Back from the survey contractor. They scan power lines, quarries and roofs, and want a folding survey quadcopter with a stabilised lidar head that one person can carry to site. They and their dealers would take 20,000 a year.

**What it carries.** The payload mount takes 0.93 kg. Their sensors are fixed: a lidar module of 54 x 52 x 70 mm and 290 g, and a camera of 48 x 27 x 44 mm and 65 g. The head must pan 320 degrees each way, tilt from 30 degrees up to 120 down, and roll 45 each way, at 90 degrees/s. It must never touch flat ground.

**Flight.** At least 35 minutes of hover with the scanner on, and no more than 8 kg at take-off. A battery fault must not bring it down. It must see obstacles on all six sides, know its position to a few centimetres and its heading without a compass, and stamp the scans with the same time.

**Transport.** Folded, with legs on and propellers off, it goes into a case space of 480 x 480 x 480 mm. Arms, legs, batteries and scanner must be worked by hand, without tools.

**Conditions.** They fly in rain, so IP45. Landings are rough: allow 3 g on flat ground, with the feet free to slide.

**The maker.** A plastics moulder and light-metal die caster. It has no balancing machine, so anything that spins is balanced by hand at a bench.

# The design

## What 35 minutes asks of the rotors

I budget 3.60 kg for the bare aircraft, 2.70 for batteries and 0.93 for the scanner: 7.23 kg, or 17.7 N a rotor.

A 533 mm propeller sweeps 0.223 m². The air through it moves at √(17.7 / (2 × 1.225 × 0.223)) = 5.7 m/s, so the ideal power is 101 W a rotor. I allow 750 W for the whole aircraft. With 2 × 274 Wh aboard, that is 44 minutes to empty, or 37 with 15 % kept back.

I expect hover near 3,000 rpm. At 85 % efficiency, 187 W gives 159 W / 314 rad/s = 0.51 N m, against 0.65 rated. At 4,500 rpm thrust and torque rise 2.25 times, to 40 N and 1.14 N m, against 1.25 peak. So the motors drive the propellers directly.

## Choices that shape the layout

| Question | Taken | Alternative | Why it loses |
|---|---|---|---|
| Propeller | 533 mm | 381 mm | 141 W ideal each; 31 minutes to empty |
| Rotor position | Under the arm | Above it | The 76 mm front antennas stand on the pods, in the blades' way |
| Energy | Two packs | One large pack | One fault ends the flight |
| Fold lock | Wedged sleeve | Hinge screws alone | 0.22 mm bore play over 26 mm lets the motor move 2.7 mm each way |
| Head drive | Direct | Geared | 0.5 degrees of backlash is 0.4 m at 50 m range |
| Pan wiring | Slip ring | Cable loop | 640 degrees of travel would twist it |

Front motors stand 734 mm apart and rear ones 627. The closest discs, front and rear on one side, pass with about 50 mm between tips. Rear arms fold first, forward and down; front arms then fold back over them.

## An arm that folds but does not rattle

Full thrust puts 40 N × 314 mm = 12.6 N m on the hinge. A sleeve with a 3 degree taper covers 19 mm of the fixed root and 21 mm of the moving knuckle. A quarter turn draws its two lugs up 10 degree ramps and wedges it; a spring ball clicks in behind. Turned back, it slides 29 mm outward and frees the hinge. The taper keeps 1 mm of travel for wear.

The carbon tube is 22 mm outside and 19 inside, with a section modulus of 464 mm³. Where it leaves the knuckle it sees 40 N × 265 mm / 464 = 23 MPa. Most of the give is in the nylon hinge: I estimate that the motor rises 10 mm at full thrust. That tilts the rotor by nearly 2 degrees and stays open: the joints' stiffness, fatigue and creep must be worked out before release.

## Two packs and their fuses

The packs slide in from behind, either side of a spine, under one latch. Unequal rails, 7 and 3 mm wide, let them in one way up only. Ideal diodes join them. Alone, one pack carries the hover at 750 / 46.2 = 16 A through its 30 A fuse.

Left to themselves, four motors at peak would draw 4 × 17 = 68 A, more than both pack fuses together, and 17 A through each arm's 15 A fuse. Fuses may bear that 13 % overload for minutes or longer, but one that opens in flight drops the aircraft, so the flight controller is set to hold each arm to 15 A and each pack to 30 A. That costs some peak thrust, but leaves 30 / 16 = 1.9 times hover power to land on one pack.

## Keeping the scanner steady and off the ground

Pan, roll and tilt each have a 38 mm hollow-shaft motor. The roll and tilt axes pass through the centres of mass, so the motors need not hold weight. Turning a 0.65 kg head of 40 mm gyration radius to 90 degrees/s in 0.1 s takes 0.016 N m. With wind and manoeuvres I estimate 0.05. The pan motor also turns yoke, arm and roll motor; its torque is still to be worked out.

Four silicone dampers carry the mount, each with an anti-drop pin. The scanner twists off when a plunger is pulled. The tilt axis is 94 mm above ground and the head's farthest corner swings about 76 mm, which leaves 18 mm.

## Rough landings

At 3 g each leg takes 7.23 × 9.81 × 3 / 2 = 106 N, 101 mm outside its socket. The 20 x 17 mm carbon strut (375 mm³) sees 29 MPa. The ribs that hold the leg sockets are worse off: an estimated 85 MPa against about 110. Each leg comes off by a quarter turn of its collar.

## Rain outside, heat and wires inside

Seams are bedded in sealant, the roof has a gasket, each pod an O-ring and each vent a mesh or membrane. Air enters at the nose roof, passes fan and heat sink, and leaves at the tail. The sink has about 0.025 m² toward the fan for 10 W from processor and radio; at 25 W/m²K it runs 16 K above the air.

Each arm's harness runs through the hollow root, knuckle and tube, with plugs at both ends and slack for unplugging a motor. The scanner's cable crosses the dampers loosely to spring contacts in the mount; from there fine wires run through the hollow motors.

## Pieces, materials and processes

At 20,000 a year dies and moulds suit nearly every shaped piece.

| Family | Material | Process | What it asks of the shape |
|---|---|---|---|
| Frame, belly, bay, arm joints, pods, leg fittings, blades | PA6-GF30 | Injection moulding | Draft; 3.5 degree shut-offs where mould halves meet in notches |
| Nose, roof, antenna covers | PC-ABS | Injection moulding | Even walls, lapped edges |
| Pack cases | PC-ABS V0 | Injection moulding, welded | Weld lap |
| Motor base and bell, hub, gimbal castings, damper mount | Aluminium A380 | Die casting | Stock only on the machined seats |
| Heat sink | Aluminium 6063-T6 | Extrusion, sawn | One constant section |
| Hub plate | Aluminium 5052-H32 | Stamping | Flat |
| Hinge pins, blade bolts | Stainless 304 | Cold heading | Shoulder and rolled thread |
| Motor shaft | Stainless 420 | Turned, hardened, ground | Plain, one clip groove |
| Dampers, caps, seals | Silicone, EPDM | Compression moulding | Shapes that strip off a core |

Bought in: carbon tubes, stators, magnet rings, bearings, gimbal motors, cells, cameras, lidar, radio, receiver, fan and connectors.

## Building and repairing it

Bay, heat sink, boards and nose go onto the frame first. The arms are laid in from below and held by straps; motors follow, then the leg sockets. The belly closes over them all. It stops 0.2 mm short of the frame, so its screws squeeze roots and sockets. Roof, legs, damped mount, scanner, propellers and packs come last. A worn motor is changed whole, by four screws.

## Against the sales note

- **20,000 a year:** suited by the tooling. The weak spot is the bench: 80,000 bells and 80,000 propellers to balance by hand. The time each takes, and so the number of benches, has yet to be settled.
- **Payload 0.93 kg:** met in the mass budget; the lidar head uses all of it. The dampers' hold at 3 g is to be tested.
- **Sensors:** both fit the head. Its balance axes rest on their listed masses and must be set again with real modules.
- **Take-off mass, 8 kg:** met, 7.23 kg, which one person can carry.
- **35 minutes:** 37 calculated, with reserve; to be tested. Above 548 × 0.85 × 60 / 35 = 799 W it misses, so the 750 W allowed must be confirmed: measure the rotors on a rig and add what the electronics and scanner draw.
- **Case space, 480 mm cube:** met, about 400 x 423 x 426 mm. Blades left on and folded outward make it well over 700 mm long.
- **No tools:** met for arms, legs, packs and scanner. Refitting propellers takes a hex key, two screws each. Thread lock would have to be fresh every time; if it were skipped or hadn't cured, a propeller could come off in flight. So each of these eight screws has a reusable pair of wedge-locking washers instead, laid with their ramps together. They add 1.8 mm to the 13.6 mm of hub and plate under the head. An 18 mm screw would reach only 2.6 mm into the bell; the 20 mm ones reach 4.6 mm of its 5.5.
- **Head travel:** met; the tilt and roll stops lie 2 degrees beyond.
- **Head speed:** to be tested. The motors are specified at 0.15 N m, but this size may give only 0.07. That still covers the 0.05 estimated for the head, but perhaps not the pan load; the supplier must confirm.
- **Clear of the ground:** met at rest, 18 mm in the worst pose; to be tested in a 3 g landing, when dampers and legs give. Calculate that give first, and lengthen the legs if it reaches 18 mm.
- **One battery fault:** one pack carries the hover, not full thrust. To be tested with the current limits in: if a pack drops out at full thrust, the other's 30 A fuse must bear up to 4 × 15 = 60 A until the flight controller cuts back.
- **Six-sided sensing:** met, a stereo pair and ranger on each side.
- **Position, heading, time:** two antennas on the rear arms, and the receiver's pulse to the lidar; accuracy to be tested.
- **IP45:** to be tested. Before that the battery sockets need a seal, which isn't in the model yet, and the belly's 1 mm drains must shrink to keep out a 1 mm wire.
- **3 g landing:** to be tested, at the frame's leg ribs first.
- **Blades:** an estimated 40 MPa at full speed; to be tested, once it is set against the fatigue strength of moist PA6-GF30.

design.py (build123d, millimetres) builds the pieces and their assembly, and ends with product, the parts list, where each made piece names the folder of its shop programs. Its other words: bodies: what moves as one, the first standing still; joins: how the copies of a body hold; joints: a tree, each at 0 in the pose drawn; stops: copies that meet at the end of a range; followers: pushed along until they touch; order: each copy with the way it comes from, and how far; show: about six seconds of the product at work; yearly: how many are made in a year; spec: the ratings, loads, sizes and flows of such a product; drives: what moves each axis; tools: tool points with their payload; balances: it walks, flies, swims or balances; harnesses: wires and cables with their ends, holds and runs, cut to length. Part 1 of 4:

FILE: design.py
"""Folding survey quadcopter with two battery packs and a three-axis lidar gimbal. The nose points to -y."""
from functools import cache
from math import asin, atan2, copysign, cos, degrees, radians, sin, tan

from build123d import *


# ---------------------------------------------------------------- sizes
# Outlines are lists of corners (x, y, radius); those named HALF are mirrored about x = 0.
WALL, CAST_WALL = 2, 1.5
DRAFT, HULL_DRAFT, BORE_DRAFT = 1.5, 0.6, 0.6
SHUT_OFF = 3.5  # the lean of an edge at which a mould's halves shut on each other
FILLET, ROOT_FILLET = WALL / 2, 0.7  # inside corners between walls, and at the roots of ribs and bosses

# Centre frame and belly, about the plane in which they meet
SPLIT_Z, DECK, BELLY = 272, 15, 16
FRAME_X, FRAME_Y, SHOULDER = 58, 126, 22
SADDLES = (-31.5, -1.5)  # along each arm
ROOT_SCREW, LEG_SCREW = (-16, 16.7), (50, 20)
STRAP_X, STRAP_EAR, STRAP_BORE = -26, 3, 25.1
TANG_X, TANG_Y, TANG_Z, TANG_RIB, TANG_BOX = 38, 11, 10, 42.5, 16
CLAMP_GAP, SEAM_LAP = 0.2, 1.4  # the belly stops short of the frame, so its screws squeeze the hinge roots and leg tangs
KERB_X, KERB_Y, KERB_H, SILL_END = 49.6, -100.8, 4, -49.5  # keeps water off the cable ways, and locates nose and bay
RISER_SCREWS, RISER_SEAT = [(-16, 8.5), (16, 8.5)], 128.8
RAIL, LOW_RAIL, TOP_RAIL, RAIL_PLAY, RAIL_FLARE = 2.2, 7, 3, 0.25, 3  # the unequal rails let a pack in one way up only
BOSS = 4  # height of the board bosses under the deck
POWER_BOARD, POWER_AT = (70, 128), (0, 2)
POWER_HOLES = [(x, y) for x in (-30, 30) for y in (-32, 58)]
MODULE, MODULE_HOLES = (36, 24, 5), [(-14.5, 0), (14.5, 0)]
RADIO_AT, RECEIVER_AT = (0, -90), (0, 107)
RADIO_PAD, RADIO_PAD_Y = (22, 13, 7), -86.5
NOSE_WAY, SPINE_WAY, LEAD_WAY = (0, -71), (0, 81), (25, -56)  # cable ways in the deck
BAY_GATE, GATE_POCKET = (0, 45), (8, 0.7)  # the stub of the bay's sprue stands in a pocket of the deck
DOWN_BAR_Y, DOWN_BEACON, PORT_AT, PORT_BOOT = 14, (0, -40), (0, -70), 6

# Upper body, about the deck
DECK_Z = SPLIT_Z + DECK
HULL_H, COVER_H, NOSE_Y, SEAM_Y, TAIL_Y, HULL_X = 117, 16, -128, -85, 124, 62
HULL_HALF = [(36, NOSE_Y, 8), (61, -113, 8), (HULL_X, SEAM_Y + 1, 0), (HULL_X, 36, 60), (55, TAIL_Y, 9)]
CROWN_HALF = [(29, -100, 7), (46, -93, 7), (48, SEAM_Y + 1, 0), (48, 36, 48), (46, 113, 6)]
BULKHEAD_Y, SPINE_X, SPINE_Y, BAY_H = -41, 13, 112, 89
EYE_Z, EYE_X, PILOT_X, RANGER_X, RANGER_PITCH = 100, 50, -10, 21, 12
FRONT_BAR_Y, FRONT_BAR_SCREW = -108, 34
SIDE_BAR_Y, TOP_BAR_Y = -27, 76
BAR, BAR_EYE, BAR_RANGER, BAR_SCREW, BAR_SOCKET = (84, 14, 7), 35, 4.5, 20, -28
ACCESSORY_BOSS = (43, 41)
BAY_SCREWS = [(-52, -45.5), (52, -45.5), (0, 10), (0, 101)]
NOSE_SCREWS = [(-25, -120.5), (25, -120.5)]
COVER_POSTS = [(x, y) for x in (-40, 40) for y in (-30, 50, 102)]
FLIGHT_BOARD, FLIGHT_AT = (64, 68), (0, 14, 111)
FLIGHT_HOLES = [(x, y) for x in (-27.5, 27.5) for y in (-29.5, 29.5)]
BEACON_AT, BUTTON_AT, USB_AT, INERTIAL_AT = (0, -4), (-20, 28), (19, 28), (29, 78)
INERTIAL_PAD = (22, 22, 3)
SINK_Y, SINK_H, SINK_GAP, SINK_FOOT, FIN_H = -79, 78, 3.4, (29, -4.5), 19
VISION_BOARD, VISION_Z = (84, 62), 52
VISION_HOLES = [(x, y) for x in (-36, 36) for y in (-17, 17)]
BAFFLE_Z, BAFFLE_T, FRONT_BAR = 65, 3, (2 * EYE_X + 12, 22)
INLET_Y, OUTLETS, MESH_T = -109, (17, 72), 0.3
FAIRING_R, NOSE_LAP = 12, 2.5
STATIC_AT, STATIC_BOOT, TETHER_X = (-17, -2), (12, 15), -17  # the barometers' own port, and the stud of the port cover
GASKET_T, GASKET_GAP = 1, 0.65
GASKET_HALF = [(35, NOSE_Y + 3.2, 5), (57.8, -111.1, 5), (HULL_X - 3.2, SEAM_Y + 1, 0), (HULL_X - 3.2, 36, 57), (52, TAIL_Y - 3.2, 6)]
DRAINS = [(30, -100), (-30, 100)]
CHIP, FAN, FAN_HOLE, FAN_Z = (23, 23, 2.4), (40, 40, 10), 16, 40

# Battery packs, about their middle
PACK_W, PACK_L, PACK_H, PACK_RAIL = 58, 153, 84, 2.35
PACK_X, PACK_Y = 43, 38
PACK_Z = PACK_H / 2 + PACK_RAIL
RAIL_TIP = PACK_Z - 0.3
CELLS, CELL_PAD, CELL_GAP = (54, 135, 72), (48, 126, 5), 3
PACK_WALL, PACK_SIDE, PACK_LAP, PACK_BOARD, PLUG = 1.9, 1.6, 1.4, (50, 76), (12, 30, 9)
BLADES, SOCKET_SCREW = [(-10, 6), (-4, 2), (0.5, 2), (10, 6)], 20  # contacts: place and width
CELL_TABS = [(8, 31, 10, 1), (8, -31, 10, 1), (-20, 0, 0.5, 34)]  # plus, minus and the balance strip
RADIO_JACKS, RECEIVER_JACKS = [(8, -7), (-8, -7), (-8, 7), (8, 7)], [(-8, 0), (8, 0)]
LATCH_L, LATCH_W, LATCH_HUB, LATCH_STOP, STOP_SPAN = 66, 21, 25.4, (8.2, 10.8), 20
LATCH_Y = PACK_Y + PACK_L / 2 + 0.2
LATCH_DETENT, DETENT, BALL_D, BALL_OUT = 9.5, (4, 3.5), 2.5, 0.65  # ball plungers
DETENT_HOLE = DETENT[0] - 0.08  # the knurl bites into the nylon

# Arms: shoulder (x, y), heading, droop, length to the motor, lean of the hinge and fold angle
FRONT_ARM = dict(at=(76, -126), heading=-29, droop=0, length=333, lean=6, fold=105)
REAR_ARM = dict(at=(71, 121), heading=35, droop=1.5, length=296, lean=198, fold=108.5)
TUBE_D, TUBE_BORE, TUBE_FROM, TUBE_TO = 22, 19, 46, -11
GROMMET_BORE, GROMMET_D, GROMMET_L, GROMMET_SLIT = 5.8, 19.5, 5, 0.5
JOINT_D, PIN_X, JOINT_X, KNUCKLE_END, SPIGOT_L = 30, 19, 44, 68, 36
SPIGOT_CORNER, SPIGOT_R = 15.5, 7.5
TONGUE, SHIM, PIN_D, PIN_L = 20, 0.5, 5, 6.5
PIN_HEAD, PIN_THREAD = [(0, 2.6), (3.6, 2.6), (4.25, 2), (4.25, 0)], 4
BOLT_D, BOLT_THREAD, BOLT_HEAD = 8, 5, [(0, 3), (5, 3), (5.75, 2.3), (5.75, 0)]  # blade bolts
PIN_NECK, PIN_SOCKET, PIN_RELIEF = {3: 2.35, 5: 4}, {3: (3, 1.8), 5: (4, 2.2)}, 0.7  # relief and hexagon of each thread
SLEEVE_X, SLEEVE_D, SLEEVE_L, SLEEVE_TRAVEL = 25, 38, 40, 29
CONE_D, CONE, TAKE_UP = 31.6, 3, 1  # the seat of the sleeve: its mouth, its half angle, and the travel kept for wear
LUG_R, LUG_L, LUG_SPAN, RAMP, LOCK_DETENT = 13.5, 3, (-1.2, 6.8), 10, (33, 15.15)
FRICTION_D, TUBE_KEY = 12, 3

# Arm tip, about the point where the tube's axis meets the motor's
CANT = 3
POD_TOP, POD_NOSE, POD_RIM, POD_END, MOTOR_D = 15, 31, -21, -39, 66
POD_SEAL, POD_SEAL_GAP = (62, 1), 0.75
POD_PLAN = [(TUBE_TO, -17.5, 12), (POD_NOSE, -17.5, 11), (POD_NOSE, 17.5, 11), (TUBE_TO, 17.5, 12)]
CLAMP_SCREWS, CLAMP_Z, CLAMP_EAR, SLIT_END, KEY_X, KEY_SEAT, KEY_L = (-34.5, -25.5), 14, 6, -20, -25.5, 15.6, 6
MAST_X, MAST_SCREW, ANTENNA_H, MAST_H, CAP_D, CAP_H, CAP_X = 15.5, 9, 76, 16, 49, 41, 4
DIPOLE_Z = (14, 68)
LENS, LAMP_BOARD, LAMP_Z = (12, 22), (11, 20), 0
MOTOR_SCREWS, MOTOR_SCREW_Z = [(x, s * y) for x, y in ((4, 25), (-16.5, 19.2)) for s in (-1, 1)], -18.3
DRIVE_D, DRIVE_Z, PHASE_X, PHASE_PITCH = 59, -25.5, -24, 4.8
BASE_FLOOR, STEM_D, STEM_END, SEAT_Z = -29, 20, -45.5, -28.5
MOTOR_SEAT, IDLER_SEAT = 14.99, 10.99  # N7 seats of the 696 and 685 bearings
DRIVE_PAD, SPACER = (12, 28, 2), (13, 14.9, SEAT_Z - STEM_END - 10)
STATOR_D, STATOR_H, STATOR_Z, SLOTS, POLES = 60, 9, -34, 24, 28
YOKE_BORE, BELL_Z, BELL_FACE = 64, -47, -52
SHAFT_D, SHAFT_TOP, SHAFT_END, CLIP_Z = 6, -26, -55.5, -27.9
SHAFT_GROUND, BELL_BORE = SHAFT_D - 0.01, SHAFT_D - 0.03  # thrust goes from the bell straight to the bearing, past this press fit
HUB_T, HUB_GAP, PLATE_T, HUB_SCREW, PIVOT_R, PROP_D, EYE_T = 5, 6.6, 2, 7.5, 22, 533, 5
BOLT_L, PLATE_BORE = HUB_GAP + PLATE_T, 5
WEDGE_WASHER = (3.4, 7, 1.8)  # a pair under each screw of a propeller, which is taken off for transport
BLADE_FOLD = (-111, 123)  # until a blade meets the hub
# Blade sections: radius, chord, pitch angle, thickness, rise, thickness of the edges. The shank runs into the eye as a full bar
SHANK = [(26, 14, 0, 4.6, 0, 4.2), (36, 18, 3, 4.8, 0.1, 3.2), (49, 31, 13, 5, 0, 1.4)]
AEROFOIL = [(66, 48, 21, 4.4, -1), (86, 52, 22, 3.8, -0.8), (111, 48, 19, 3.4, 0), (140, 42, 16, 3, 1), (170, 36, 13.4, 2.6, 2.3),
            (200, 30, 11.4, 2.2, 3.8), (228, 24, 10, 1.8, 5.4), (250, 18, 9.2, 1.5, 7), (PROP_D / 2, 8, 8.6, 1.1, 8.5)]
BLADE_LAND = 0.9
BLADE = SHANK + [(*section, BLADE_LAND) for section in AEROFOIL]

# Legs, about the mouth of the socket
TRACK, FOOT_D, LEG_LEAN, LEG_L = 388, 24, 25, 238
STRUT_D, STRUT_IN, SKID_D, SKID_L, TEE_FLOOR = 20, 28, 16, 316, 11
SOCKET_D, SOCKET_H, CATCH_R, CATCH_Z, FERRULE_H = 27, 54, 11.7, 11, 10
KNOB_D, KNOB_X, KNOB_Z = 11, 23, 7
FERRULE_PIN, FERRULE_PIN_Z, COLLAR_DETENT = (2.5, 22), -7.5, 13.6

# Damped mount, about the pan axis
PAN_Y, PLATE_Z, PLATE_D = -125, 222, 50
SPIDER_X, EYE_R, EYE_H, DAMPER_LEAN, DAMPER_L, DAMPER_EYE = 8, 78, 198, 28, 21, 2.4
BRACKET_SCREWS = [(x, y) for x in (-15, 15) for y in (10, 32)]
RING_H, RING_SCREW_R, RING_SCREW_AT, LOCK_TURN, PLUNGER_Z = 18, 21.5, 62, 56, 210.5
RING_LUG, LUG_DRAFT = (37.2, 2.5), 3  # bore and height of the ring's lugs
BAYONET_LUGS, BAYONET_END = (44, 28, 28), 54  # degrees: the wide lug passes one gap only
MOUNT_SEAL, MOUNT_SEAL_GAP = (41, 1.5), 1.3  # pulls the lugs tight
BLOCK_D, BLOCK_FLAT, DISC_D, DISC_T, DISC_KEY = 20, 8, 33.4, 1.6, 45  # contact block and disc
TETHER_D, TETHER_TOP, TETHER_END = 2.4, DAMPER_L + DAMPER_EYE / 2 + 2.2, -8  # anti-drop pins

# Gimbal
PAN_Z, TILT_Y, TILT_Z = 182, -146, 94
AXLE, ROLL_X = (-5.5, 5), 5  # the tilt axis in the head and the roll axis in the yoke, through the centres of mass
TILT_RANGE, ROLL_RANGE, STOP_D, TILT_STOP_R, ROLL_STOP_Z = [-122, 32], 47, 4, 12, -22  # stops, 2 degrees past the working range
DOWEL, ROTOR_DOWELS, PILOT_H = (2, 6), [(-16, 0), (16, 0)], 2.5  # what lines the tilt motor up with its idler
SLIP_RING, SLIP_HUB = (7, 20), (7.5, 5)
SERVO_D, SERVO_H, SERVO_SOCKET = 38, 18, 10
SERVO_SCREWS = [(x, y) for x in (-13.5, 13.5) for y in (-4, 4)]
CLIP_BORE, CLIP_FOOT = 2.7, 2.2  # cable clips
LINK_W, ROLL_Y, HEAD_X, IDLER_X = 21, 84, 34.5, -37
ROLL_AT = (TILT_Y + ROLL_Y + SERVO_H - PAN_Y, TILT_Z - PAN_Z)
PAN_ARM = [(-16, -1.6, 3), (34, -1.6, 22), (96.7, -52, 24), (96.7, ROLL_AT[1] - 16, 7), (82.6, ROLL_AT[1] - 16, 3), (82.6, -57, 11),
           (29.3, -13.5, 9), (-16, -13.5, 7)]
PAN_ARM_SCREWS = {(-11.8, -5.8): (-1, 1), (86.8, ROLL_AT[1] - 11.8): (-1, -1)}
YOKE = [(54.1, -16, 3), (67, -16, 7), (67, 82.4, 30), (-47, 82.4, 19), (-47, 8, 3), (-37.8, 8, 3), (-37.8, 69.5, 8), (54.1, 69.5, 17)]
YOKE_SCREWS = {(58.3, -11.8): (-1, -1), (-22, 73.7): (0, -1)}
HEAD = [(-45, 46, 3), (-45, -12, 3), (-41, -15, 3), (-41, -52, 7), (47, -52, 30), (47, 46, 9)]
HEAD_SCREWS = {(32, 40): (0, 1), (20, -46): (0, -1)}
HOLE_DOWEL, SLOT_DOWEL, DOWEL_DEPTH, DOWEL_SLOT = (42.5, 28), (8, -47.5), 4, (DOWEL[0] + 0.6, DOWEL[0] + 0.02)
HEAD_DOWELS = {HOLE_DOWEL: (1, 0), SLOT_DOWEL: (0, -1)}
DOWEL_LINE = degrees(atan2(HOLE_DOWEL[1] - SLOT_DOWEL[1], HOLE_DOWEL[0] - SLOT_DOWEL[0]))
LIDAR_Z, LIDAR_X, LIDAR_BACK, WINDOW = 17, 24, 25, (60, 52)
LIDAR_SCREWS, CAMERA_SCREWS, CAMERA_Z = [(-31, 35), (13, 35)], [(-30, -38), (-8, -38)], -31
CAMERA, CAMERA_FACE, OPENING_PEAK = (2 * LIDAR_X, 27), 41, 0.7
SEAL_GAP, SEAL_SQUEEZE, SEAL_STRETCH, SEAL_L = 1, 0.25, 0.1, 3  # the band between the camera and its opening
GIMBAL_BOARD, GIMBAL_BOARD_Z, LIDAR_SOCKET = (50, 50), 6, 38
GIMBAL_HOLES = [(x, y) for x in (-20.5, 20.5) for y in (-11, 20.5)]

# Wiring: where the arms plug in under the deck and in the pod, and the net on each pin of a plug
ARM_OUTLETS, ARM_PLUGS = [(-20, -43.5), (20, -43.5), (20, 47), (-20, 47)], [(-28, -22.5), (28, -22.5), (11, 52), (-11, 52)]
DRIVE_INLET, DRIVE_PLUG, LAMP_PLUG = 11, (12.5, -9), (21, -7.5)
LEAD_HOLE, LEAD_PITCH, WIRE_HOLE, XT30_HOLE, XT30_PITCH = 2.7, 10, 1.5, 1.8, 5
CAMERAS = {"LEFT": 30, "FRONT": 19, "TOP": 8, "REAR": -3, "PILOT": -14, "RIGHT": -25, "DOWN": -14}  # x of each one's socket
BUS, LAMP_LINK = ["+12V", "GND", "CANH", "CANL"], ["+12V", "LAMP"]
PAYLOAD_BUS = ["PAY_H", "PAY_L"]
FLIGHT_LINK = BUS + ["SDA1", "SCL1", "SDA2", "SCL2", "STANDBY", "ON", "RETURN1", "RETURN2", *PAYLOAD_BUS, "PPS", "PWM1", "PWM2", "PWM3",
                     "PWM4", "GND"]
VIDEO_LINK = ["+12V", "+12V", "GND", "GND", "CANH", "CANL", "DATA_P", "DATA_N"]
PAYLOAD_LINK = 3 * ["+12V_PAY"] + 4 * ["GND"] + PAYLOAD_BUS + ["DATA_P", "DATA_N", "PPS"]
HEAD_LINK, SERVO_LINK = VIDEO_LINK[:4] + PAYLOAD_LINK[7:], BUS[:2] + PAYLOAD_BUS
RADIO_LINK, RECEIVER_LINK = ["+5V", "GND", "RADIO_P", "RADIO_N"], ["+5V", "GND", "RTK_TX", "RTK_RX", "PPS"]
INERTIAL_LINK = ["+5V", "GND", "IMU_CS", "IMU_SCK", "IMU_MISO", "IMU_MOSI"]
LIDAR_LINK, MAPPING_LINK = ["+12V", "GND", "LIDAR_P", "LIDAR_N", "PPS"], ["+5V", "GND", "MAP_P", "MAP_N", "SHUTTER"]


def fused(nets, branch):
    """A link's nets, with its supply named for the fuse that feeds it."""
    return [f"{net}_{branch}" if net == "+12V" else net for net in nets]


def camera_link(name):
    return ["+5V_CAM", "GND", *(f"{name}_{line}" for line in ("P", "N", "SDA", "SCL"))]


def arm_link(k=""):
    return BUS[1:] + ["WAKE", f"PWM{k}"]


CUT = Mode.SUBTRACT
ALONG, FRONT = Plane.YZ, Plane.XZ  # sketch planes that look along +x and along -y


# ---------------------------------------------------------------- sketches and plain features
def rect(w, h, r=0, x=0, y=0):
    return [(x + i * w / 2, y + j * h / 2, r) for i, j in ((-1, -1), (1, -1), (1, 1), (-1, 1))]


def whole(half):
    return half + [(-x, y, r) for x, y, r in reversed(half)]


def polar(r, angle):
    return r * cos(radians(angle)), r * sin(radians(angle))


def outline(corners, z=0, inset=0, on=Plane.XY):
    """A sketch through rounded corners, inset from them, at height z over a plane."""
    points = [Vector(c[0], c[1], z) for c in corners]
    sense = copysign(1, sum(p.cross(q).Z for p, q in zip(points, points[1:] + points[:1])))
    bends = []
    for k, p in enumerate(points):
        a, b = (p - points[k - 1]).normalized(), (points[(k + 1) % len(points)] - p).normalized()
        turn = atan2(a.cross(b).Z, a.dot(b)) * sense
        p = p + Vector(-a.Y - b.Y, a.X + b.X) * (sense * inset / (1 + a.dot(b)))
        if len(corners[k]) < 3 or not corners[k][2]:
            bends.append([p])
            continue
        r = max(corners[k][2] - inset * copysign(1, turn), 0.2)
        reach = r * tan(abs(turn) / 2)
        bends.append([p - a * reach, p + (b - a).normalized() * (r / cos(turn / 2) - r), p + b * reach])
    edges = []
    for bend, following in zip(bends, bends[1:] + bends[:1]):
        if len(bend) == 3:
            edges.append(Edge.make_three_point_arc(*bend))
        if (following[0] - bend[-1]).length > 1e-5:
            edges.append(Edge.make_line(bend[-1], following[0]))
    return on.from_local_coords(Face(Wire(edges)))


def profile(corners):
    """The half section (radius, z) of a round piece."""
    return outline(corners, on=FRONT)


def prism(corners, z0, z1, draft=0, inset=0, on=Plane.XY, edge=0):
    """An outline extruded from z0 to z1, narrowing by the draft, with its far edge rounded."""
    near = outline(corners, z0, inset, on)
    if draft:
        far = outline(corners, z1, inset + abs(z1 - z0) * tan(radians(draft)), on)
        solid = Solid.make_loft([near.outer_wire(), far.outer_wire()], ruled=True)
    else:
        solid = Solid.extrude(near, on.z_dir * (z1 - z0))
    if edge:
        solid = solid.fillet(edge, solid.faces().sort_by(Axis(on.origin, on.z_dir * (z1 - z0)))[-1].edges())
    return solid


def peg(d, z0, z1, draft=0, at=(0, 0), on=Plane.XY):
    """A boss or hole of diameter d at z0, narrowing by the draft toward z1."""
    base = Plane(on.from_local_coords((*at, z0)), x_dir=on.x_dir, z_dir=on.z_dir * (z1 - z0))
    height = abs(z1 - z0)
    if draft:
        return Solid.make_cone(d / 2, d / 2 - height * tan(radians(draft)), height, base)
    return Solid.make_cylinder(d / 2, height, base)


def pegs(places, d, z0, z1, draft=0, on=Plane.XY):
    return [peg(d, z0, z1, draft, at, on) for at in places]


def sector(r0, r1, z0, z1, start, end, on=Plane.XY):
    """Part of a ring, between two angles."""
    ring = Solid.revolve(profile([(r0, z0), (r1, z0), (r1, z1), (r0, z1)]), end - start, Axis.Z)
    return on.from_local_coords(ring.rotate(Axis.Z, start))


def facing(at, z, x=None):
    """A place whose z axis points along z."""
    return Location(Plane(at, x_dir=x, z_dir=z))


def point(place, x=0, y=0, z=0):
    return [round(v, 4) for v in (place * Pos(x, y, z)).position]


def way(place, x=0, y=0, z=0):
    return [round(v, 6) for v in (place * Pos(x, y, z)).position - place.position]


# ---------------------------------------------------------------- places that several pieces share
def shoulder_place(arm, side):
    heading = arm["heading"] if side > 0 else 180 - arm["heading"]
    return Pos(side * arm["at"][0], arm["at"][1]) * Rot(0, 0, heading)


def hinge_place(arm, side):
    """x runs out along the arm, y points the way it folds, z is the hinge axis."""
    return shoulder_place(arm, side) * Rot(0, arm["droop"], 0) * Rot(arm["lean"] if side > 0 else 180 - arm["lean"], 0, 0)


# name, sizes, side, sense of rotation seen from above, angle of the propeller to its arm
ARMS = [("front right", FRONT_ARM, -1, 1, -48), ("front left", FRONT_ARM, 1, -1, 26), ("rear left", REAR_ARM, 1, 1, 31),
        ("rear right", REAR_ARM, -1, -1, 21)]
FRAME_SCREWS = [point(shoulder_place(arm, side), ROOT_SCREW[0], s * ROOT_SCREW[1])[:2] for _, arm, side, *_ in ARMS for s in (-1, 1)]
FRAME_SCREWS += [(i * LEG_SCREW[0], j * LEG_SCREW[1]) for i in (-1, 1) for j in (-1, 1)]
STRAPS, STRAP_HOLES = [shoulder_place(arm, side) * Pos(STRAP_X, 0) for _, arm, side, *_ in ARMS], [(0, -ROOT_SCREW[1]), (0, ROOT_SCREW[1])]
STRAP_SCREWS = [point(place, *hole)[:2] for place in STRAPS for hole in STRAP_HOLES]
MODULE_SCREWS = [(at[0] + x, at[1] + y) for at in (RADIO_AT, RECEIVER_AT) for x, y in MODULE_HOLES]
POWER_SCREWS = [(POWER_AT[0] + x, POWER_AT[1] + y) for x, y in POWER_HOLES]
FLIGHT_SCREWS = [(FLIGHT_AT[0] + x, FLIGHT_AT[1] + y) for x, y in FLIGHT_HOLES]
SINK_FEET = [(s * SINK_FOOT[0], SINK_FOOT[1]) for s in (-1, 1)]
SINK_SCREWS = [(x, SINK_Y + y) for x, y in SINK_FEET]
SINK_RAIL_HOLES = [(x, VISION_Z + z) for x, z in VISION_HOLES]
SINK_FAN_HOLES = [(s * FAN_HOLE, FAN_Z + s * FAN_HOLE) for s in (-1, 1)]
MOUNT_SCREWS = [(x, PAN_Y + y) for x, y in BRACKET_SCREWS]
RING_SCREWS = [polar(RING_SCREW_R, RING_SCREW_AT + 120 * k) for k in range(3)]
EYE_INSET = WALL + (HULL_H - EYE_Z + 4) * tan(radians(HULL_DRAFT))
BAY_BARS = [facing((s * (HULL_X - EYE_INSET), SIDE_BAR_Y, EYE_Z), (s, 0, 0), (0, 1, 0)) for s in (1, -1)]
BAY_BARS += [facing((0, TAIL_Y - EYE_INSET, EYE_Z), (0, 1, 0), (1, 0, 0))]
TOP_BAR = Pos(0, TOP_BAR_Y, COVER_H - WALL)
DOWN_BAR = facing((0, DOWN_BAR_Y, WALL - BELLY), (0, 0, -1), (0, -1, 0))
PACK_SOCKETS = [Pos(s * PACK_X, BULKHEAD_Y - WALL - (BAY_H - PACK_Z) * tan(radians(HULL_DRAFT)), PACK_Z) * Rot(-90 - HULL_DRAFT, 0, 0)
                for s in (1, -1)]
CANTED = Plane(Rot(0, -CANT, 0))
LENS_PLACE = Pos(POD_NOSE - 0.4, 0, LAMP_Z) * Rot(0, -CANT - DRAFT, 0) * ALONG.location
LEG = Pos(TRACK / 2, 0, FOOT_D / 2) * Rot(0, -LEG_LEAN, 0) * Pos(0, 0, LEG_L)
SPIDER = [Pos(copysign(SPIDER_X, cos(radians(a))), 0) * Rot(0, 0, a) for a in (-45, -135, 45, 135)]
DAMPER = Pos(EYE_R, 0, EYE_H - PLATE_Z) * Rot(0, DAMPER_LEAN, 0)
BRACKET_TOP, RISER, RISER_FACE = SPLIT_Z - BELLY - PLATE_Z, 28, 8.25
# The riser's sections: height, width, thickness, y of its face. The face has a crest for the die's parting
RISER_ROWS = [(BRACKET_TOP - 3, 40, 4.4, -7.65), (BRACKET_TOP + 10, 39.6, 4.9, -8.45), (BRACKET_TOP + RISER, 39, 4.2, -8.15)]
RISER_HOLES = [(x, SPLIT_Z + z - PLATE_Z) for x, z in RISER_SCREWS]


# ---------------------------------------------------------------- body
def frame_plan():
    """The centre frame from above: a long box with a shoulder for each arm."""
    half = []
    for arm, end in ((FRONT_ARM, -1), (REAR_ARM, 1)):
        place, slope = shoulder_place(arm, 1), tan(radians(arm["heading"]))
        (x0, y0, _), (x1, y1, _) = point(place, 0, end * SHOULDER), point(place, 0, -end * SHOULDER)
        corners = [(x0 + (end * FRAME_Y - y0) / slope, end * FRAME_Y, 8), (x0, y0, 12), (x1, y1, 12),
                   (FRAME_X, y1 + (FRAME_X - x1) * slope, 8)]
        half += corners[::-end]
    return whole(half)


def root_spigot(to):
    """The rounded square, set on its corner, by which a hinge root is clamped and clocked."""
    return prism([(*polar(SPIGOT_CORNER, 90 * k), SPIGOT_R) for k in range(4)], -SPIGOT_L, to, on=ALONG)


def saddle_seats(depth):
    """Each hinge root's spigot, with the sides leaning apart so that it lifts out of a tray of that depth."""
    seats = []
    for _, arm, side, *_ in ARMS:
        corner, rise = polar(SPIGOT_CORNER - SPIGOT_R / sin(radians(45)), arm["lean"] % 180)
        foot = copysign(rise + 1, depth)
        relief = prism(rect(SPIGOT_L + 2, 2 * (corner + SPIGOT_R), 0, 1 - SPIGOT_L / 2), foot, -foot, -SHUT_OFF)
        seats += [hinge_place(arm, side) * root_spigot(2), shoulder_place(arm, side) * relief]
    return seats


def frame_room(depth, rim):
    return prism(frame_plan(), rim, depth - copysign(WALL, depth), DRAFT, WALL, edge=0.8)


def tang_notches(depth):
    """Through the saddle rib, which locates the tang, and through the side wall."""
    return [prism(rect(10, 2 * TANG_Y + 0.1, 0, s * x), copysign(TANG_Z, depth), -copysign(SEAM_LAP, depth), -lean)
            for s in (-1, 1) for x, lean in ((TANG_RIB, 1), (FRAME_X, SHUT_OFF))]


def seam_lap(z0, z1, inset):
    """The inner half of the wall, where the belly stands up inside the frame."""
    return prism(frame_plan(), z0, z1, inset=inset) - prism(frame_plan(), z0, z1, inset=WALL + 1.05 - inset)


def frame_tray(depth, rim=0):
    """What frame and belly have in common: a tray with saddles for the hinge roots and the leg sockets."""
    floor = depth - copysign(WALL / 2, depth)
    with BuildPart() as ribs:
        for _, arm, side, *_ in ARMS:
            with Locations(shoulder_place(arm, side)):
                add(prism(rect(2.4, 31, 1, SADDLES[0]), 0, floor, -1))
                add(prism(rect(6, 2 * SHOULDER, 0, SADDLES[1]), 0, floor, -1))
        for s in (-1, 1):
            add(prism(rect(3, 2 * TANG_BOX, 0, s * (TANG_RIB + 0.3)), 0, floor, -1))
            for t in (-1, 1):  # these tie the tang's saddle to the screw bosses and the side wall
                add(prism(rect(FRAME_X - TANG_RIB + WALL, 2.4, 1, s * ((FRAME_X + TANG_RIB) / 2 - 0.4), t * TANG_BOX), 0, floor, -1))
        add(pegs(FRAME_SCREWS, 7.6, 0, floor, -0.6))
        add(prism(rect(200, 300), depth - copysign(WALL, depth), depth))
        fillet(ribs.edges(Select.NEW), ROOT_FILLET)
    with BuildPart() as tray:
        add(prism(frame_plan(), rim, depth, DRAFT, edge=2))
        add(frame_room(depth, rim) - ribs.part, mode=CUT)
        add(saddle_seats(depth) + tang_notches(depth), mode=CUT)
    return tray.part


def bar_hoods():
    """What stands outside a wall in front of a sensor bar."""
    return [*pegs([(-BAR_EYE, 0), (BAR_EYE, 0)], 17, 1, 8, 12), prism(rect(20, 11, 5.4), 1, 3.2, 12)]


def bar_holes(reach=9):
    eyes = [(-BAR_EYE, 0), (BAR_EYE, 0)]
    return [*pegs(eyes, 8.3, -0.5, reach, -5), *pegs([(-BAR_RANGER, 0), (BAR_RANGER, 0)], 5.8, -0.5, reach, -1),
            *pegs([(-BAR_SCREW, 0), (BAR_SCREW, 0)], 2.3, -0.5, reach, -1)]


def battery_guides(width, z0, z1):
    """A pair of ribs for the rail of each pack, flared at the mouth."""
    near, start, mouth = width / 2 + RAIL_PLAY, PACK_Y - 68, PACK_Y + 68
    rib = [(near, start), (near + 1.6, start), (near + 1.6, mouth - 14), (near + RAIL_FLARE + 1.6, mouth), (near + RAIL_FLARE, mouth),
           (near, mouth - 14)]
    return [prism([(s * PACK_X + t * x, y) for x, y in rib], z0, z1) for s in (-1, 1) for t in (-1, 1)]


def make_centre_frame():
    under = DECK - WALL
    with BuildPart() as frame:
        add(frame_tray(DECK))
        add(pegs(POWER_SCREWS + MODULE_SCREWS, 5.4, under - BOSS, under + 1, -1) + pegs(STRAP_SCREWS, 6.8, 0, under + 1, -0.6))
        for x in (-12, 12):  # stiffening ribs
            add(prism(rect(1.2, 124, 0.5, x, 4), under - 2, under + 1, -1))
        add(battery_guides(LOW_RAIL, DECK, DECK + RAIL))
        kerb = whole([(KERB_X, KERB_Y, 3), (KERB_X, 0, 0)])
        add(prism(kerb, DECK, DECK + KERB_H, 1).cut(prism(kerb, DECK, DECK + KERB_H, -1, 1.4),
                                                    prism(rect(120, 100, 0, 0, SILL_END + 49.9), DECK, DECK + KERB_H, -1)))
        add(pegs(RISER_SCREWS, 7, RISER_SEAT, FRAME_Y - 1, -2, FRONT))
        add([seam_lap(0, SEAM_LAP + 0.1, 1), *pegs(RISER_SCREWS, 2.4, RISER_SEAT, FRAME_Y - 3, on=FRONT)], mode=CUT)
        extrude(outline(rect(RADIO_PAD[0] + 0.6, RADIO_PAD[1] + 0.6, 1, 0, RADIO_PAD_Y), under), WALL, mode=CUT)
        add(pegs(FRAME_SCREWS, 4, 0, 6.2) + pegs(FRAME_SCREWS, 3.6, 6.2, under - 1, 1) + pegs(STRAP_SCREWS, 1.8, 0, 9), mode=CUT)
        add(pegs(POWER_SCREWS + MODULE_SCREWS, 1.8, under - BOSS, under + 1.2), mode=CUT)
        add(pegs(BAY_SCREWS + NOSE_SCREWS + SINK_SCREWS, 3.3, under, DECK), mode=CUT)
        add(peg(GATE_POCKET[0] + WALL, under, under - GATE_POCKET[1], 45, BAY_GATE))
        add(peg(GATE_POCKET[0], DECK, DECK - GATE_POCKET[1], 45, BAY_GATE), mode=CUT)
        extrude(outline(rect(40, 12, 4, *NOSE_WAY), under), WALL, mode=CUT)
        extrude(outline(rect(16, 18, 4, *SPINE_WAY), under), WALL, mode=CUT)
        for s in (-1, 1):
            extrude(outline(rect(21, 11, 4, s * LEAD_WAY[0], LEAD_WAY[1]), under), WALL, mode=CUT)
    return frame.part


def make_belly():
    with BuildPart() as belly:
        add(frame_tray(-BELLY, -CLAMP_GAP))
        add(seam_lap(-CLAMP_GAP, SEAM_LAP - CLAMP_GAP, 1.05).cut(*saddle_seats(-BELLY), *tang_notches(-BELLY)))
        with Locations([shoulder_place(REAR_ARM, s) for s in (-1, 1)]):  # flats that pass the collars of the drooping roots
            add(prism(rect(2, CONE_D, 0, 1 - BELLY * tan(radians(REAR_ARM["droop"]))), 0, -BELLY, -BORE_DRAFT), mode=CUT)
        gusset = whole([(TANG_RIB, -BELLY, 0), (TANG_RIB, -1, 0), (18, WALL - BELLY - 0.5, 0)])
        for t in (-1, 1):  # spread each leg's moment over the floor
            add(prism(rect(2 * TANG_RIB, 1.6, 0, 0, t * TANG_BOX), 0, 1 - BELLY, -1) & prism(gusset, -30, 30, on=FRONT))
        add(pegs(MOUNT_SCREWS, 8, 1 - BELLY, 7 - BELLY, 1))
        with Locations(DOWN_BAR):
            add(bar_hoods())
            fillet(belly.edges(Select.NEW), ROOT_FILLET)
            add(bar_holes(), mode=CUT)
        add(pegs(FRAME_SCREWS, 3.7, 0, -BELLY, 0.6) + pegs(DRAINS, 1, -BELLY, WALL - BELLY), mode=CUT)
        add(pegs(MOUNT_SCREWS, 4, -BELLY, 5.6 - BELLY), mode=CUT)
        add([peg(4.5, -BELLY, WALL - BELLY, at=DOWN_BEACON), peg(12.1, -BELLY, WALL - BELLY, at=PORT_AT)], mode=CUT)
    return belly.part


def pack_bays(inset):
    """What the packs take out of the hull, on both sides of the spine."""
    half = [(SPINE_X, SPINE_Y, 4), (SPINE_X, BULKHEAD_Y, 1.5), (90, BULKHEAD_Y, 0), (90, 150, 0)]
    bays = prism(whole(half), BAY_H + inset, -1, -HULL_DRAFT, -inset)
    return bays.fillet(FILLET + inset, bays.faces().sort_by(Axis.Z)[-1].edges())


@cache
def hull(inset=0):
    """Nose, spine and top deck as one body; with an inset, the room inside them."""
    with BuildPart() as body:
        add(prism(whole(HULL_HALF), HULL_H, 0, HULL_DRAFT, inset))
        add(pack_bays(inset), mode=CUT)
    return body.part


def bay_room():
    """The room over the bay's floor, rounded where floor, bulkhead and top deck meet the walls."""
    with BuildPart() as room:
        add(prism(whole(HULL_HALF), HULL_H, WALL, HULL_DRAFT, WALL))
        add(pack_bays(WALL), mode=CUT)
        fillet([*room.edges(Select.NEW), *room.faces().sort_by(Axis.Z)[0].edges()], FILLET)
    return room.part


def bay_mouth(inset, length):
    return hull(inset) & prism(rect(200, length, 0, 0, SEAM_Y + length / 2), WALL, HULL_H)


def nose_lap(inset, length):
    """The inner half of the side walls, where the nose runs on into the bay."""
    return bay_mouth(inset, length) - hull(WALL)


def sills(y0, y1, draft=0):
    """The floor between each side wall and the deck's kerb."""
    return [hull(1) & prism(rect(20, 2 * WALL, 0, s * (KERB_X + 10.3)), -y0, -y1, draft, on=FRONT) for s in (-1, 1)]


def fairing():
    """The blend from a slanted face of the nose into the top of the front shoulder."""
    (x0, y0, _), (x1, y1, _) = HULL_HALF[:2]
    along = Plane((x0, y0, 0), x_dir=(y0 - y1, x1 - x0, 0), z_dir=(x1 - x0, y1 - y0, 0))
    toe, top = -FAIRING_R, FAIRING_R + 2
    blend = prism([(2.4, 0), (2.4, top), (1.3, top), (1.3, 0.8, FAIRING_R), (toe, 0.8), (toe, 0)], -4, 40, on=along)
    return blend & prism([(33, -125), (58, -138.8), (59, -100), (33, -100)], 0, top)


def outlet_slots(reach):
    return [prism(rect(14, 3.2, 1, 0, z + 5 * k), 4 - SPINE_Y, -SPINE_Y - reach, on=FRONT) for z in OUTLETS for k in range(-2, 3)]


def socket_holes(reach):
    return [prism(rect(PLUG[0] + 0.6, PLUG[1] + 0.6, 1), -0.5, reach), *pegs([(0, -SOCKET_SCREW), (0, SOCKET_SCREW)], 2.9, -0.5, reach)]


def latch_holes():
    return [peg(4, -LATCH_Y, 4 - SPINE_Y, 0, (0, PACK_Z), FRONT),
            peg(DETENT_HOLE, -LATCH_Y, DETENT[1] - LATCH_Y, 0, (0, PACK_Z - LATCH_DETENT), FRONT)]


def make_battery_bay():
    floor = BAY_H + WALL
    with BuildPart() as bay:
        add(hull())
        add(bay_room(), mode=CUT)
        split(bisect_by=FRONT.offset(-SEAM_Y), keep=Keep.BOTTOM)
        add(prism(whole([(KERB_X + 0.3, NOSE_Y, 0), (KERB_X + 0.3, SILL_END, 0)]), 0, WALL), mode=CUT)  # open over the kerb
        add(bay_mouth(1, NOSE_LAP + 0.1), mode=CUT)
        add(pegs(BAY_SCREWS, 6.6, 1, 10, 1))
        add(pegs(COVER_POSTS, 6.6, HULL_H, floor - 1, -0.6))
        add(pegs(FLIGHT_SCREWS, 5, FLIGHT_AT[2], floor - 1, -0.6))
        add(battery_guides(TOP_RAIL, BAY_H, BAY_H - RAIL))
        # the latch's seat: a pivot, a bar that takes the tilt of one pack's push, and a stop lug
        for seat in (rect(8, 8 + LATCH_DETENT, 3.9, 0, PACK_Z - LATCH_DETENT / 2), rect(17.6, 3, 1, 0, PACK_Z)):
            add(prism(seat, -LATCH_Y, 1 - SPINE_Y, -2, on=FRONT))
        with Locations((0, 0, PACK_Z)):
            add(sector(*LATCH_STOP, -LATCH_Y - 2.4, 1 - SPINE_Y, 90 - STOP_SPAN, 90 + STOP_SPAN, FRONT))
        add(latch_holes(), mode=CUT)
        add(pegs(BAY_SCREWS, 2.4, 0, 10), mode=CUT)
        add(pegs(COVER_POSTS, 3.5, HULL_H, HULL_H - 4.5) + pegs(COVER_POSTS, 3.2, HULL_H - 4.5, HULL_H - 14, 0.6), mode=CUT)
        add(pegs(FLIGHT_SCREWS, 1.8, FLIGHT_AT[2], FLIGHT_AT[2] - 6), mode=CUT)
        extrude(outline(rect(16, 18, 4, *SPINE_WAY)), WALL, mode=CUT)
        add(outlet_slots(1), mode=CUT)  # cooling air leaves here
        with Locations(PACK_SOCKETS):
            add(socket_holes(3), mode=CUT)
        with Locations(BAY_BARS):
            add(bar_hoods())
            fillet(bay.edges(Select.NEW), ROOT_FILLET)
            add(bar_holes(), mode=CUT)
    return bay.part


def make_nose_shell():
    face, eyes = -NOSE_Y, [(-EYE_X, EYE_Z), (EYE_X, EYE_Z)]
    rangers = [(RANGER_X, EYE_Z + s * RANGER_PITCH / 2) for s in (-1, 1)]
    mounts = [(s * ACCESSORY_BOSS[0], ACCESSORY_BOSS[1]) for s in (-1, 1)]
    posts = [(s * FRONT_BAR_SCREW, EYE_Z) for s in (-1, 1)]
    with BuildPart() as nose:
        add(hull())
        add(pegs(eyes, 17, face - 1, face - 17, -6, FRONT))
        add(peg(27, face + 5, face - 1, -14, (PILOT_X, EYE_Z), FRONT))
        add(prism(rect(15, 28, 7.4, RANGER_X, EYE_Z), face - 1, face + 1.5, 12, on=FRONT))
        add(pegs(mounts, 8.5, face, face - 9, -8, FRONT))
        add([fairing(), fairing().mirror(Plane.YZ)])
        add(hull(WALL), mode=CUT)
        split(bisect_by=FRONT.offset(-SEAM_Y), keep=Keep.TOP)
        add(sills(SEAM_Y, NOSE_Y, -HULL_DRAFT))
        add(nose_lap(1.05, NOSE_LAP))
        add(pegs(posts, 5, -FRONT_BAR_Y, face - 1.5, -0.6, FRONT))
        for x, y in NOSE_SCREWS:  # lugs for the deck and the top cover
            lug = [(x - 3.5, NOSE_Y + 1.6), (x + 3.5, NOSE_Y + 1.6), (x + 3.2, y + 3.2, 3), (x - 3.2, y + 3.2, 3)]
            add(prism(lug, 0, HULL_H) - prism([(-40, 8), (40, 8), (40, HULL_H - 5), (-40, HULL_H - 5)], face, face - 15, -1, on=FRONT))
        add(pegs(NOSE_SCREWS, 2.4, 0, 8) + pegs(NOSE_SCREWS, 3.5, HULL_H - 5, HULL_H), mode=CUT)
        add(pegs(eyes, 9.3, face - 20, face, -0.6, FRONT) + pegs(eyes, 13.5, face - 1, face - 3.2, 42, FRONT), mode=CUT)
        add([peg(18.2, face - 4, face + 5, -1, (PILOT_X, EYE_Z), FRONT),
             peg(23.5, face + 5, face + 2.4, 45, (PILOT_X, EYE_Z), FRONT)], mode=CUT)
        add([prism(rect(5, 1.6, 0.5, x), face + 1, face - 5, 1, on=FRONT) for x in (-10, 10)], mode=CUT)  # intake drains
        add(pegs(rangers, 8.8, face - 4, face + 2, -1, FRONT), mode=CUT)
        add(pegs(mounts, 4, face, face - 4.2, 0, FRONT), mode=CUT)
        add(pegs(posts, 1.8, -FRONT_BAR_Y, 7 - FRONT_BAR_Y, 0, FRONT), mode=CUT)
    return nose.part


def crown(inset=0):
    """The faceted roof; with an inset, the room under it."""
    rim, top = whole(HULL_HALF), whole(CROWN_HALF)
    sections = [outline(rim, 0, inset), outline(rim, 2.6 - inset * 0.6, inset + 0.15), outline(top, COVER_H - inset, inset * 0.4)]
    return Solid.make_loft([s.outer_wire() for s in sections], ruled=True)


def cover_room():
    """The room under the roof and round its screw wells, with its corners rounded."""
    with BuildPart() as room:
        add(crown(WALL))
        fillet(room.faces().sort_by(Axis.Z)[-1].edges(), FILLET)
        add(pegs(COVER_POSTS + NOSE_SCREWS, 8.2, 0, COVER_H, -1), mode=CUT)
        fillet(room.edges(Select.NEW).filter_by_position(Axis.Z, 1, COVER_H), ROOT_FILLET)
    return room.part


def inlet_slots():
    slots = [rect(25, 4, 1.5, s * 15.5, INLET_Y - 3.5) for s in (-1, 1)] + [rect(4, 5, 1.5, 8 * k, INLET_Y + 2.5) for k in range(-3, 4)]
    return [prism(slot, 0, COVER_H, -1) for slot in slots]

def make_top_cover():
    wells = COVER_POSTS + NOSE_SCREWS
    with BuildPart() as cover:
        add(crown())
        add(cover_room(), mode=CUT)
        add(prism(whole(HULL_HALF), 0, GASKET_GAP, inset=-1) - prism(whole(HULL_HALF), 0, GASKET_GAP, inset=WALL + 1), mode=CUT)
        add(pegs(wells, 5.4, WALL, COVER_H, -1) + pegs(wells, 2.8, 0, WALL), mode=CUT)
        add(inlet_slots(), mode=CUT)
        with Locations(TOP_BAR):
            add(bar_hoods())
            fillet(cover.edges(Select.NEW), ROOT_FILLET)
            add(bar_holes(), mode=CUT)
        add([peg(4.5, COVER_H - WALL, COVER_H, at=BEACON_AT), peg(11, COVER_H - WALL, COVER_H, at=BUTTON_AT)], mode=CUT)
        extrude(outline(rect(15, 9, 3, *USB_AT), COVER_H - WALL), WALL, mode=CUT)  # clears a USB-C plug
        add(pegs([STATIC_AT, (USB_AT[0] + TETHER_X, USB_AT[1])], 3, COVER_H - WALL, COVER_H), mode=CUT)
    return cover.part


def make_cover_gasket():
    """Drawn at its free thickness; the cover's screw wells seat on their posts when it is squeezed by 35 %."""
    with BuildPart() as gasket:
        extrude(outline(whole(HULL_HALF)), GASKET_T)
        extrude(outline(whole(GASKET_HALF)), GASKET_T, mode=CUT)
    return gasket.part


BAFFLE = [(x, z - BAFFLE_Z, r)
          for x, z, r in whole([(KERB_X + 0.3, -0.5, 0), (KERB_X + 0.3, WALL - 0.3, 0), (58.6, WALL - 0.3, 1), (59.9, HULL_H + 1.8, 1),
                                (49, HULL_H + 9.3, 9), (30, HULL_H + 13.2, 9)])]
BAFFLE_WINDOWS = [rect(FAN[0] - 0.6, FAN[1] - 0.6, 3, 0, FAN_Z - BAFFLE_Z),
                  rect(FRONT_BAR[0] - 0.6, FRONT_BAR[1] - 0.6, 4, 0, EYE_Z - BAFFLE_Z)]


def make_air_baffle():
    """Parts the fan's two sides: air comes in at the roof, goes down the nose, through fan and fins, and leaves along the spine."""
    with BuildPart() as baffle:
        extrude(outline(BAFFLE), BAFFLE_T)
        for window in BAFFLE_WINDOWS:
            extrude(outline(window), BAFFLE_T, mode=CUT)
    return baffle.part


def inlet_place():
    """The underside of the roof's front facet, under the inlet slots."""
    low, high = Vector(0, NOSE_Y + WALL + 0.15, 2.6 - WALL * 0.6), Vector(0, CROWN_HALF[0][1] + WALL * 0.4, COVER_H - WALL)
    slope = high - low
    return facing(low + slope * ((INLET_Y - low.Y) / slope.Y), (0, slope.Z, -slope.Y), (1, 0, 0))


def outlet_place(z):
    """The back of the spine, over the outlet slots."""
    return Pos(0, SPINE_Y - (BAY_H - z) * tan(radians(HULL_DRAFT)), z) * Rot(-90 - HULL_DRAFT, 0, 0)


def make_inlet_mesh():
    with BuildPart() as mesh:
        extrude(outline(whole([(27.6, -7.4, 1), (30.6, 7.4, 1)])), MESH_T)
    return mesh.part


def make_beacon_lens():
    with BuildPart() as lens:
        revolve(profile([(0, -16), (2, -16), (2.22, 0), (5, 0), (4.85, 3.4, 2.6), (0, 3.4)]), Axis.Z)
    return lens.part


def make_power_button():
    """The stem stands 0.6 over the switch."""
    barb = [(4.4, -WALL - 1.2), (5.3, -WALL - 1.2), (6, -WALL - 0.1), (5.7, -WALL - 0.1)]
    with BuildPart() as button:
        revolve(profile([(0, -14.7), (1.8, -14.7), (2.1, 0.2), (4.3, 0.2), *barb, (5.7, 0), (7, 0), (6.8, 1.2, 0.8), (0, 1.2)]), Axis.Z)
    return button.part


def make_port_cover():
    """Lifted by its raised tab, it stays on the roof by a strap with a barbed stud."""
    with BuildPart() as cover:
        add([prism(rect(21, 13, 4, 1), 0, 1.2, 5), prism(rect(2, 8, 0.9, 10), 1, 4.5, 3)])
        add([prism(rect(-TETHER_X, 4, 0, TETHER_X / 2), 0, 1), peg(6, 0, 1.2, 5, (TETHER_X, 0))])
        extrude(outline(rect(15.4, 9.4, 3.2)), -3)
        add([peg(3.2, 0, -WALL - 0.1, at=(TETHER_X, 0)), peg(4.2, -WALL - 0.1, -WALL - 2.5, 22, (TETHER_X, 0))])
        add(prism(rect(12, 6, 2), -3, 0, 2), mode=CUT)
    return cover.part


def make_static_boot():
    """Shuts the barometers off from the cooling air; drawn 0.6 longer than the gap between roof and board."""
    return ring(*STATIC_BOOT, HULL_H + COVER_H - WALL - FLIGHT_AT[2] - 1)


def sink_section():
    """Base, fins toward the fan, two rails for the board and two feet."""
    with BuildSketch() as section:
        add(outline(rect(78, 2.6, 0.5, 0, -1.3)))
        for x in (-22.5, -9.4, -4.7, 0, 4.7, 9.4, 22.5):
            add(outline(rect(1.3, FIN_H - 6, 0.6, x, -FIN_H / 2 + 2)))
        for s in (-1, 1):
            add(outline(rect(4.4, FIN_H - 1, 0.5, s * FAN_HOLE, -FIN_H / 2 - 0.5)))
            add(outline(rect(5, SINK_GAP + 1, 0.5, s * VISION_HOLES[-1][0], SINK_GAP / 2 - 0.5)))
            add(outline(rect(5.6, 6.4, 1, s * SINK_FOOT[0], SINK_FOOT[1] + 0.4)))
    return section.sketch


def make_heat_sink():
    with BuildPart() as sink:
        extrude(sink_section(), SINK_H)
        add(pegs(SINK_FEET, 3, 0, 8), mode=CUT)
        add(pegs(SINK_RAIL_HOLES, 2.5, -SINK_GAP, 3, on=FRONT), mode=CUT)
        add(pegs(SINK_FAN_HOLES, 2.5, FIN_H, FIN_H - 8, on=FRONT), mode=CUT)
    return sink.part


def board(corners, *holes, thickness=1.6):
    """holes are (places, diameter)."""
    with BuildPart() as laminate:
        extrude(outline(corners), thickness)
        for places, d in holes:
            add(pegs(places, d, 0, thickness), mode=CUT)
    return laminate.part


def on_power_board(x, y):
    """The power board hangs face down: its own place for a point of the frame."""
    return -x, y - POWER_AT[1]


def make_power_board():
    inlets = [on_power_board(s * LEAD_WAY[0] + t * LEAD_PITCH / 2, LEAD_WAY[1]) for s in (-1, 1) for t in (-1, 1)]
    outlets = [on_power_board(x, y + t * XT30_PITCH / 2) for x, y in ARM_OUTLETS for t in (-1, 1)]
    return board(rect(*POWER_BOARD, 3), (POWER_HOLES, 2.7), (inlets, LEAD_HOLE), (outlets, XT30_HOLE + 0.1))


def make_flight_board():
    return board(rect(*FLIGHT_BOARD, 3), (FLIGHT_HOLES, 2.7))


def make_vision_board():
    return board(rect(*VISION_BOARD, 3), (VISION_HOLES, 2.7))


def make_gimbal_board():
    return board(rect(*GIMBAL_BOARD, 3), (GIMBAL_HOLES, 2.2))


def make_battery_board():
    return board(rect(*PACK_BOARD, 4), ([tab[:2] for tab in CELL_TABS[:2]], LEAD_HOLE), *(([(0, y)], w / 2) for y, w in BLADES))


def make_lamp_board():
    return board(rect(*LAMP_BOARD, 4), thickness=1)


def make_drive_board():
    inlet = [(DRIVE_INLET, s * XT30_PITCH / 2) for s in (-1, 1)]
    return board(rect(DRIVE_D, DRIVE_D, DRIVE_D / 2), (MOTOR_SCREWS, 3.2), (inlet, XT30_HOLE), (PHASE_HOLES, WIRE_HOLE))


# ---------------------------------------------------------------- batteries
PACK = rect(PACK_L, PACK_H, 7)


def pack_room():
    return prism(PACK, 0, PACK_W / 2 - PACK_SIDE, 1, PACK_WALL, edge=2)


def pack_lap(z):
    """The inner half of the wall, along which the halves overlap and are welded in shear."""
    return prism(PACK, 0, z, inset=PACK_WALL / 2)


def plug_notch():
    return prism(rect(8, PLUG[1] + 0.1, 0, -PACK_L / 2), PLUG[0] / 2 + 0.05, 0, -SHUT_OFF)


def pack_half(down):
    """Half a case: x runs back from the plug, and down is the sign of y at its underside."""
    front = -PACK_L / 2
    with BuildPart() as half:
        add(prism(PACK, 0, PACK_W / 2, 1, edge=4))
        for s, width in ((down, LOW_RAIL), (-down, TOP_RAIL)):  # the weld flanges are the rails, pointed at the front
            side = [(70, s * (PACK_H / 2 - 1), 0), (62, s * RAIL_TIP, 4)]
            plan = [(-70, 0), (70, 0), (70, width / 2), (-54, width / 2), (-70, 0.5)]
            add(prism(whole(side), 0, width, BORE_DRAFT) & prism(plan, -PACK_H, PACK_H, on=FRONT))
        add(pack_room(), mode=CUT)
        for x in (front + PLUG[2] - 0.8, front + PLUG[2] + 2.4):  # slots for the board
            for y in (-28, 28):
                add(prism(rect(1.4, 8, 0.6, x, y), PACK_BOARD[0] / 2 - 1.5, PACK_W / 2 - 1, -0.6))
        for y in (-28, 28):
            add(prism(rect(3, 1.2, 0, front + PLUG[2] + 0.8, y), PACK_BOARD[0] / 2, PACK_W / 2 - 1))
        add(plug_notch(), mode=CUT)
        for x in (52, 57, 62):  # finger grips
            add(prism(rect(2.4, 44, 1.1, x), PACK_W / 2 - 0.5, PACK_W / 2 + 0.7, 15))
    return half.part


def make_battery_shell():
    with BuildPart() as shell:
        add([pack_half(1), pack_lap(-PACK_LAP)])
        add([prism(PACK, 0, -PACK_LAP, inset=PACK_WALL), prism(rect(8, PLUG[1] + 1, 0, -PACK_L / 2), 0, -PACK_LAP)], mode=CUT)
    return shell.part


def make_battery_lid():
    with BuildPart() as lid:
        add(pack_half(-1))
        add(pack_lap(PACK_LAP + 0.1), mode=CUT)
    return lid.part


def make_cell_pad():
    """Drawn at its free thickness. One lies over the cells and one under them: the stack has 8 mm, or 11 %, to swell into."""
    return slab(*CELL_PAD, 3)


def make_battery_latch():
    with BuildPart() as latch:
        add(prism(rect(LATCH_L, LATCH_W, 9), 0, 3, DRAFT, edge=1))
        add([peg(LATCH_HUB, 0, 5, DRAFT), peg(14.5, 2, 10, DRAFT)])
        for s in (-1, 1):
            add(prism(rect(25, 3, 1.4, s * 18.5), 2, 9.5, DRAFT))
        add([peg(PIN_D + 0.2, 0, 6), peg(10.6, PIN_L - 0.6, 10, -1)], mode=CUT)
        add(sector(LATCH_STOP[0] - 0.3, LATCH_STOP[1] + 0.3, -1, 2.7, -90.5 - STOP_SPAN, STOP_SPAN + 0.5), mode=CUT)
        add(pegs([polar(LATCH_DETENT, angle) for angle in (90, 180)], 2.3, 0, 1, 45), mode=CUT)  # clicks at shut and open
    return latch.part


# ---------------------------------------------------------------- arm fold
def cone_r(x):
    """The one cone on which the sleeve seats over root and knuckle, x from the shoulder."""
    return CONE_D / 2 - (x - SLEEVE_X) * tan(radians(CONE))


def ramp_x(y):
    """The flank against which the upper lug draws the sleeve onto its cone."""
    return SLEEVE_X + LUG_L + y * tan(radians(RAMP))


def lug_lane(x0, x1, angle):
    """A flat along which a lug slides."""
    flat = [(LUG_R - 0.2, 0), (LUG_R - 0.35, 10), (JOINT_D, 10), (JOINT_D, -10), (LUG_R - 0.35, -10)]
    return prism(flat, x0, x1, on=ALONG).rotate(Axis.X, angle)


def ramp_grooves():
    start = SLEEVE_X - TAKE_UP
    groove = prism([(start, -7), (ramp_x(-7), -7), (ramp_x(17), 17), (start, 17)], 16, 0, BORE_DRAFT, -0.03)
    groove -= peg(2 * LUG_R - 0.3, 0, JOINT_X, on=ALONG)
    return [groove, groove.rotate(Axis.X, 180)]


def root_slot(reach=20):
    half, cheek = TONGUE / 2, TONGUE / 2 + SHIM
    slots = [prism([(-half, -cheek, r), (reach, -cheek), (reach, cheek), (-half, cheek, r)], 4, end, on=ALONG)
             for r, end in ((5, PIN_X + 3), (6.4, JOINT_X + 1))]
    return peg(FRICTION_D + 0.4, -cheek, cheek, at=(PIN_X, 0)).fuse(*slots)


def fold_relief(reach=20):
    """Room for the tongue of the folded knuckle."""
    return prism([(4, 9.5), (5, 9.5), (5, reach), (2, reach), (2, 15)], -TONGUE / 2 - SHIM, TONGUE / 2 + SHIM)


def make_hinge_root():
    pad = TONGUE / 2 + PIN_L - 0.6
    with BuildPart() as root:
        add(root_spigot(1))
        add(prism(rect(30, 5, 1), -SPIGOT_L, SADDLES[0] - 1.35, on=ALONG))  # ears behind the inner saddle
        seat = [(x, cone_r(x)) for x in (SLEEVE_X - TAKE_UP - 0.5, JOINT_X - 0.6)]
        revolve(outline([(0, 0), (0, 15.4), (0.5, seat[0][1]), *seat, (JOINT_X, 14.2), (JOINT_X, 0)]), Axis.X)
        add(peg(11, -pad, pad, at=(PIN_X, 0)))
        add([root_slot(), fold_relief()], mode=CUT)
        add(prism([(JOINT_X + 0.3, -1), (JOINT_X + 1, 16), (JOINT_X - 4.4, 16)], -pad,
                  pad), mode=CUT)  # room for the knuckle to swing
        add([peg(17.4, -SPIGOT_L, 4, BORE_DRAFT, on=ALONG), peg(TUBE_BORE, -SPIGOT_L, GROMMET_L - SPIGOT_L, on=ALONG)], mode=CUT)
        add(peg(PIN_D + 0.2, -pad, pad, at=(PIN_X, 0)), mode=CUT)
        add([*ramp_grooves(), lug_lane(SLEEVE_X - 0.5, JOINT_X, 180)], mode=CUT)
        add(peg(DETENT_HOLE, LOCK_DETENT[1] - DETENT[1], pad, at=(LOCK_DETENT[0], 0)), mode=CUT)
    return root.part


def make_root_strap():
    """Keeps an arm in the frame while the belly is off."""
    with BuildPart() as strap:
        add([prism(rect(6, 39, 2.5), 0, -STRAP_EAR, 1), prism(rect(6, 28.8, 0.5), 0, WALL + 0.2 - BELLY, 1)])
        add([peg(STRAP_BORE, -4, 4, on=ALONG), *pegs(STRAP_HOLES, 2.5, 0, -STRAP_EAR)], mode=CUT)
    return strap.part


def knuckle_window(start=0):
    return prism(rect(40, TONGUE - 8.4), PIN_X + 14, start, -0.6, on=ALONG)
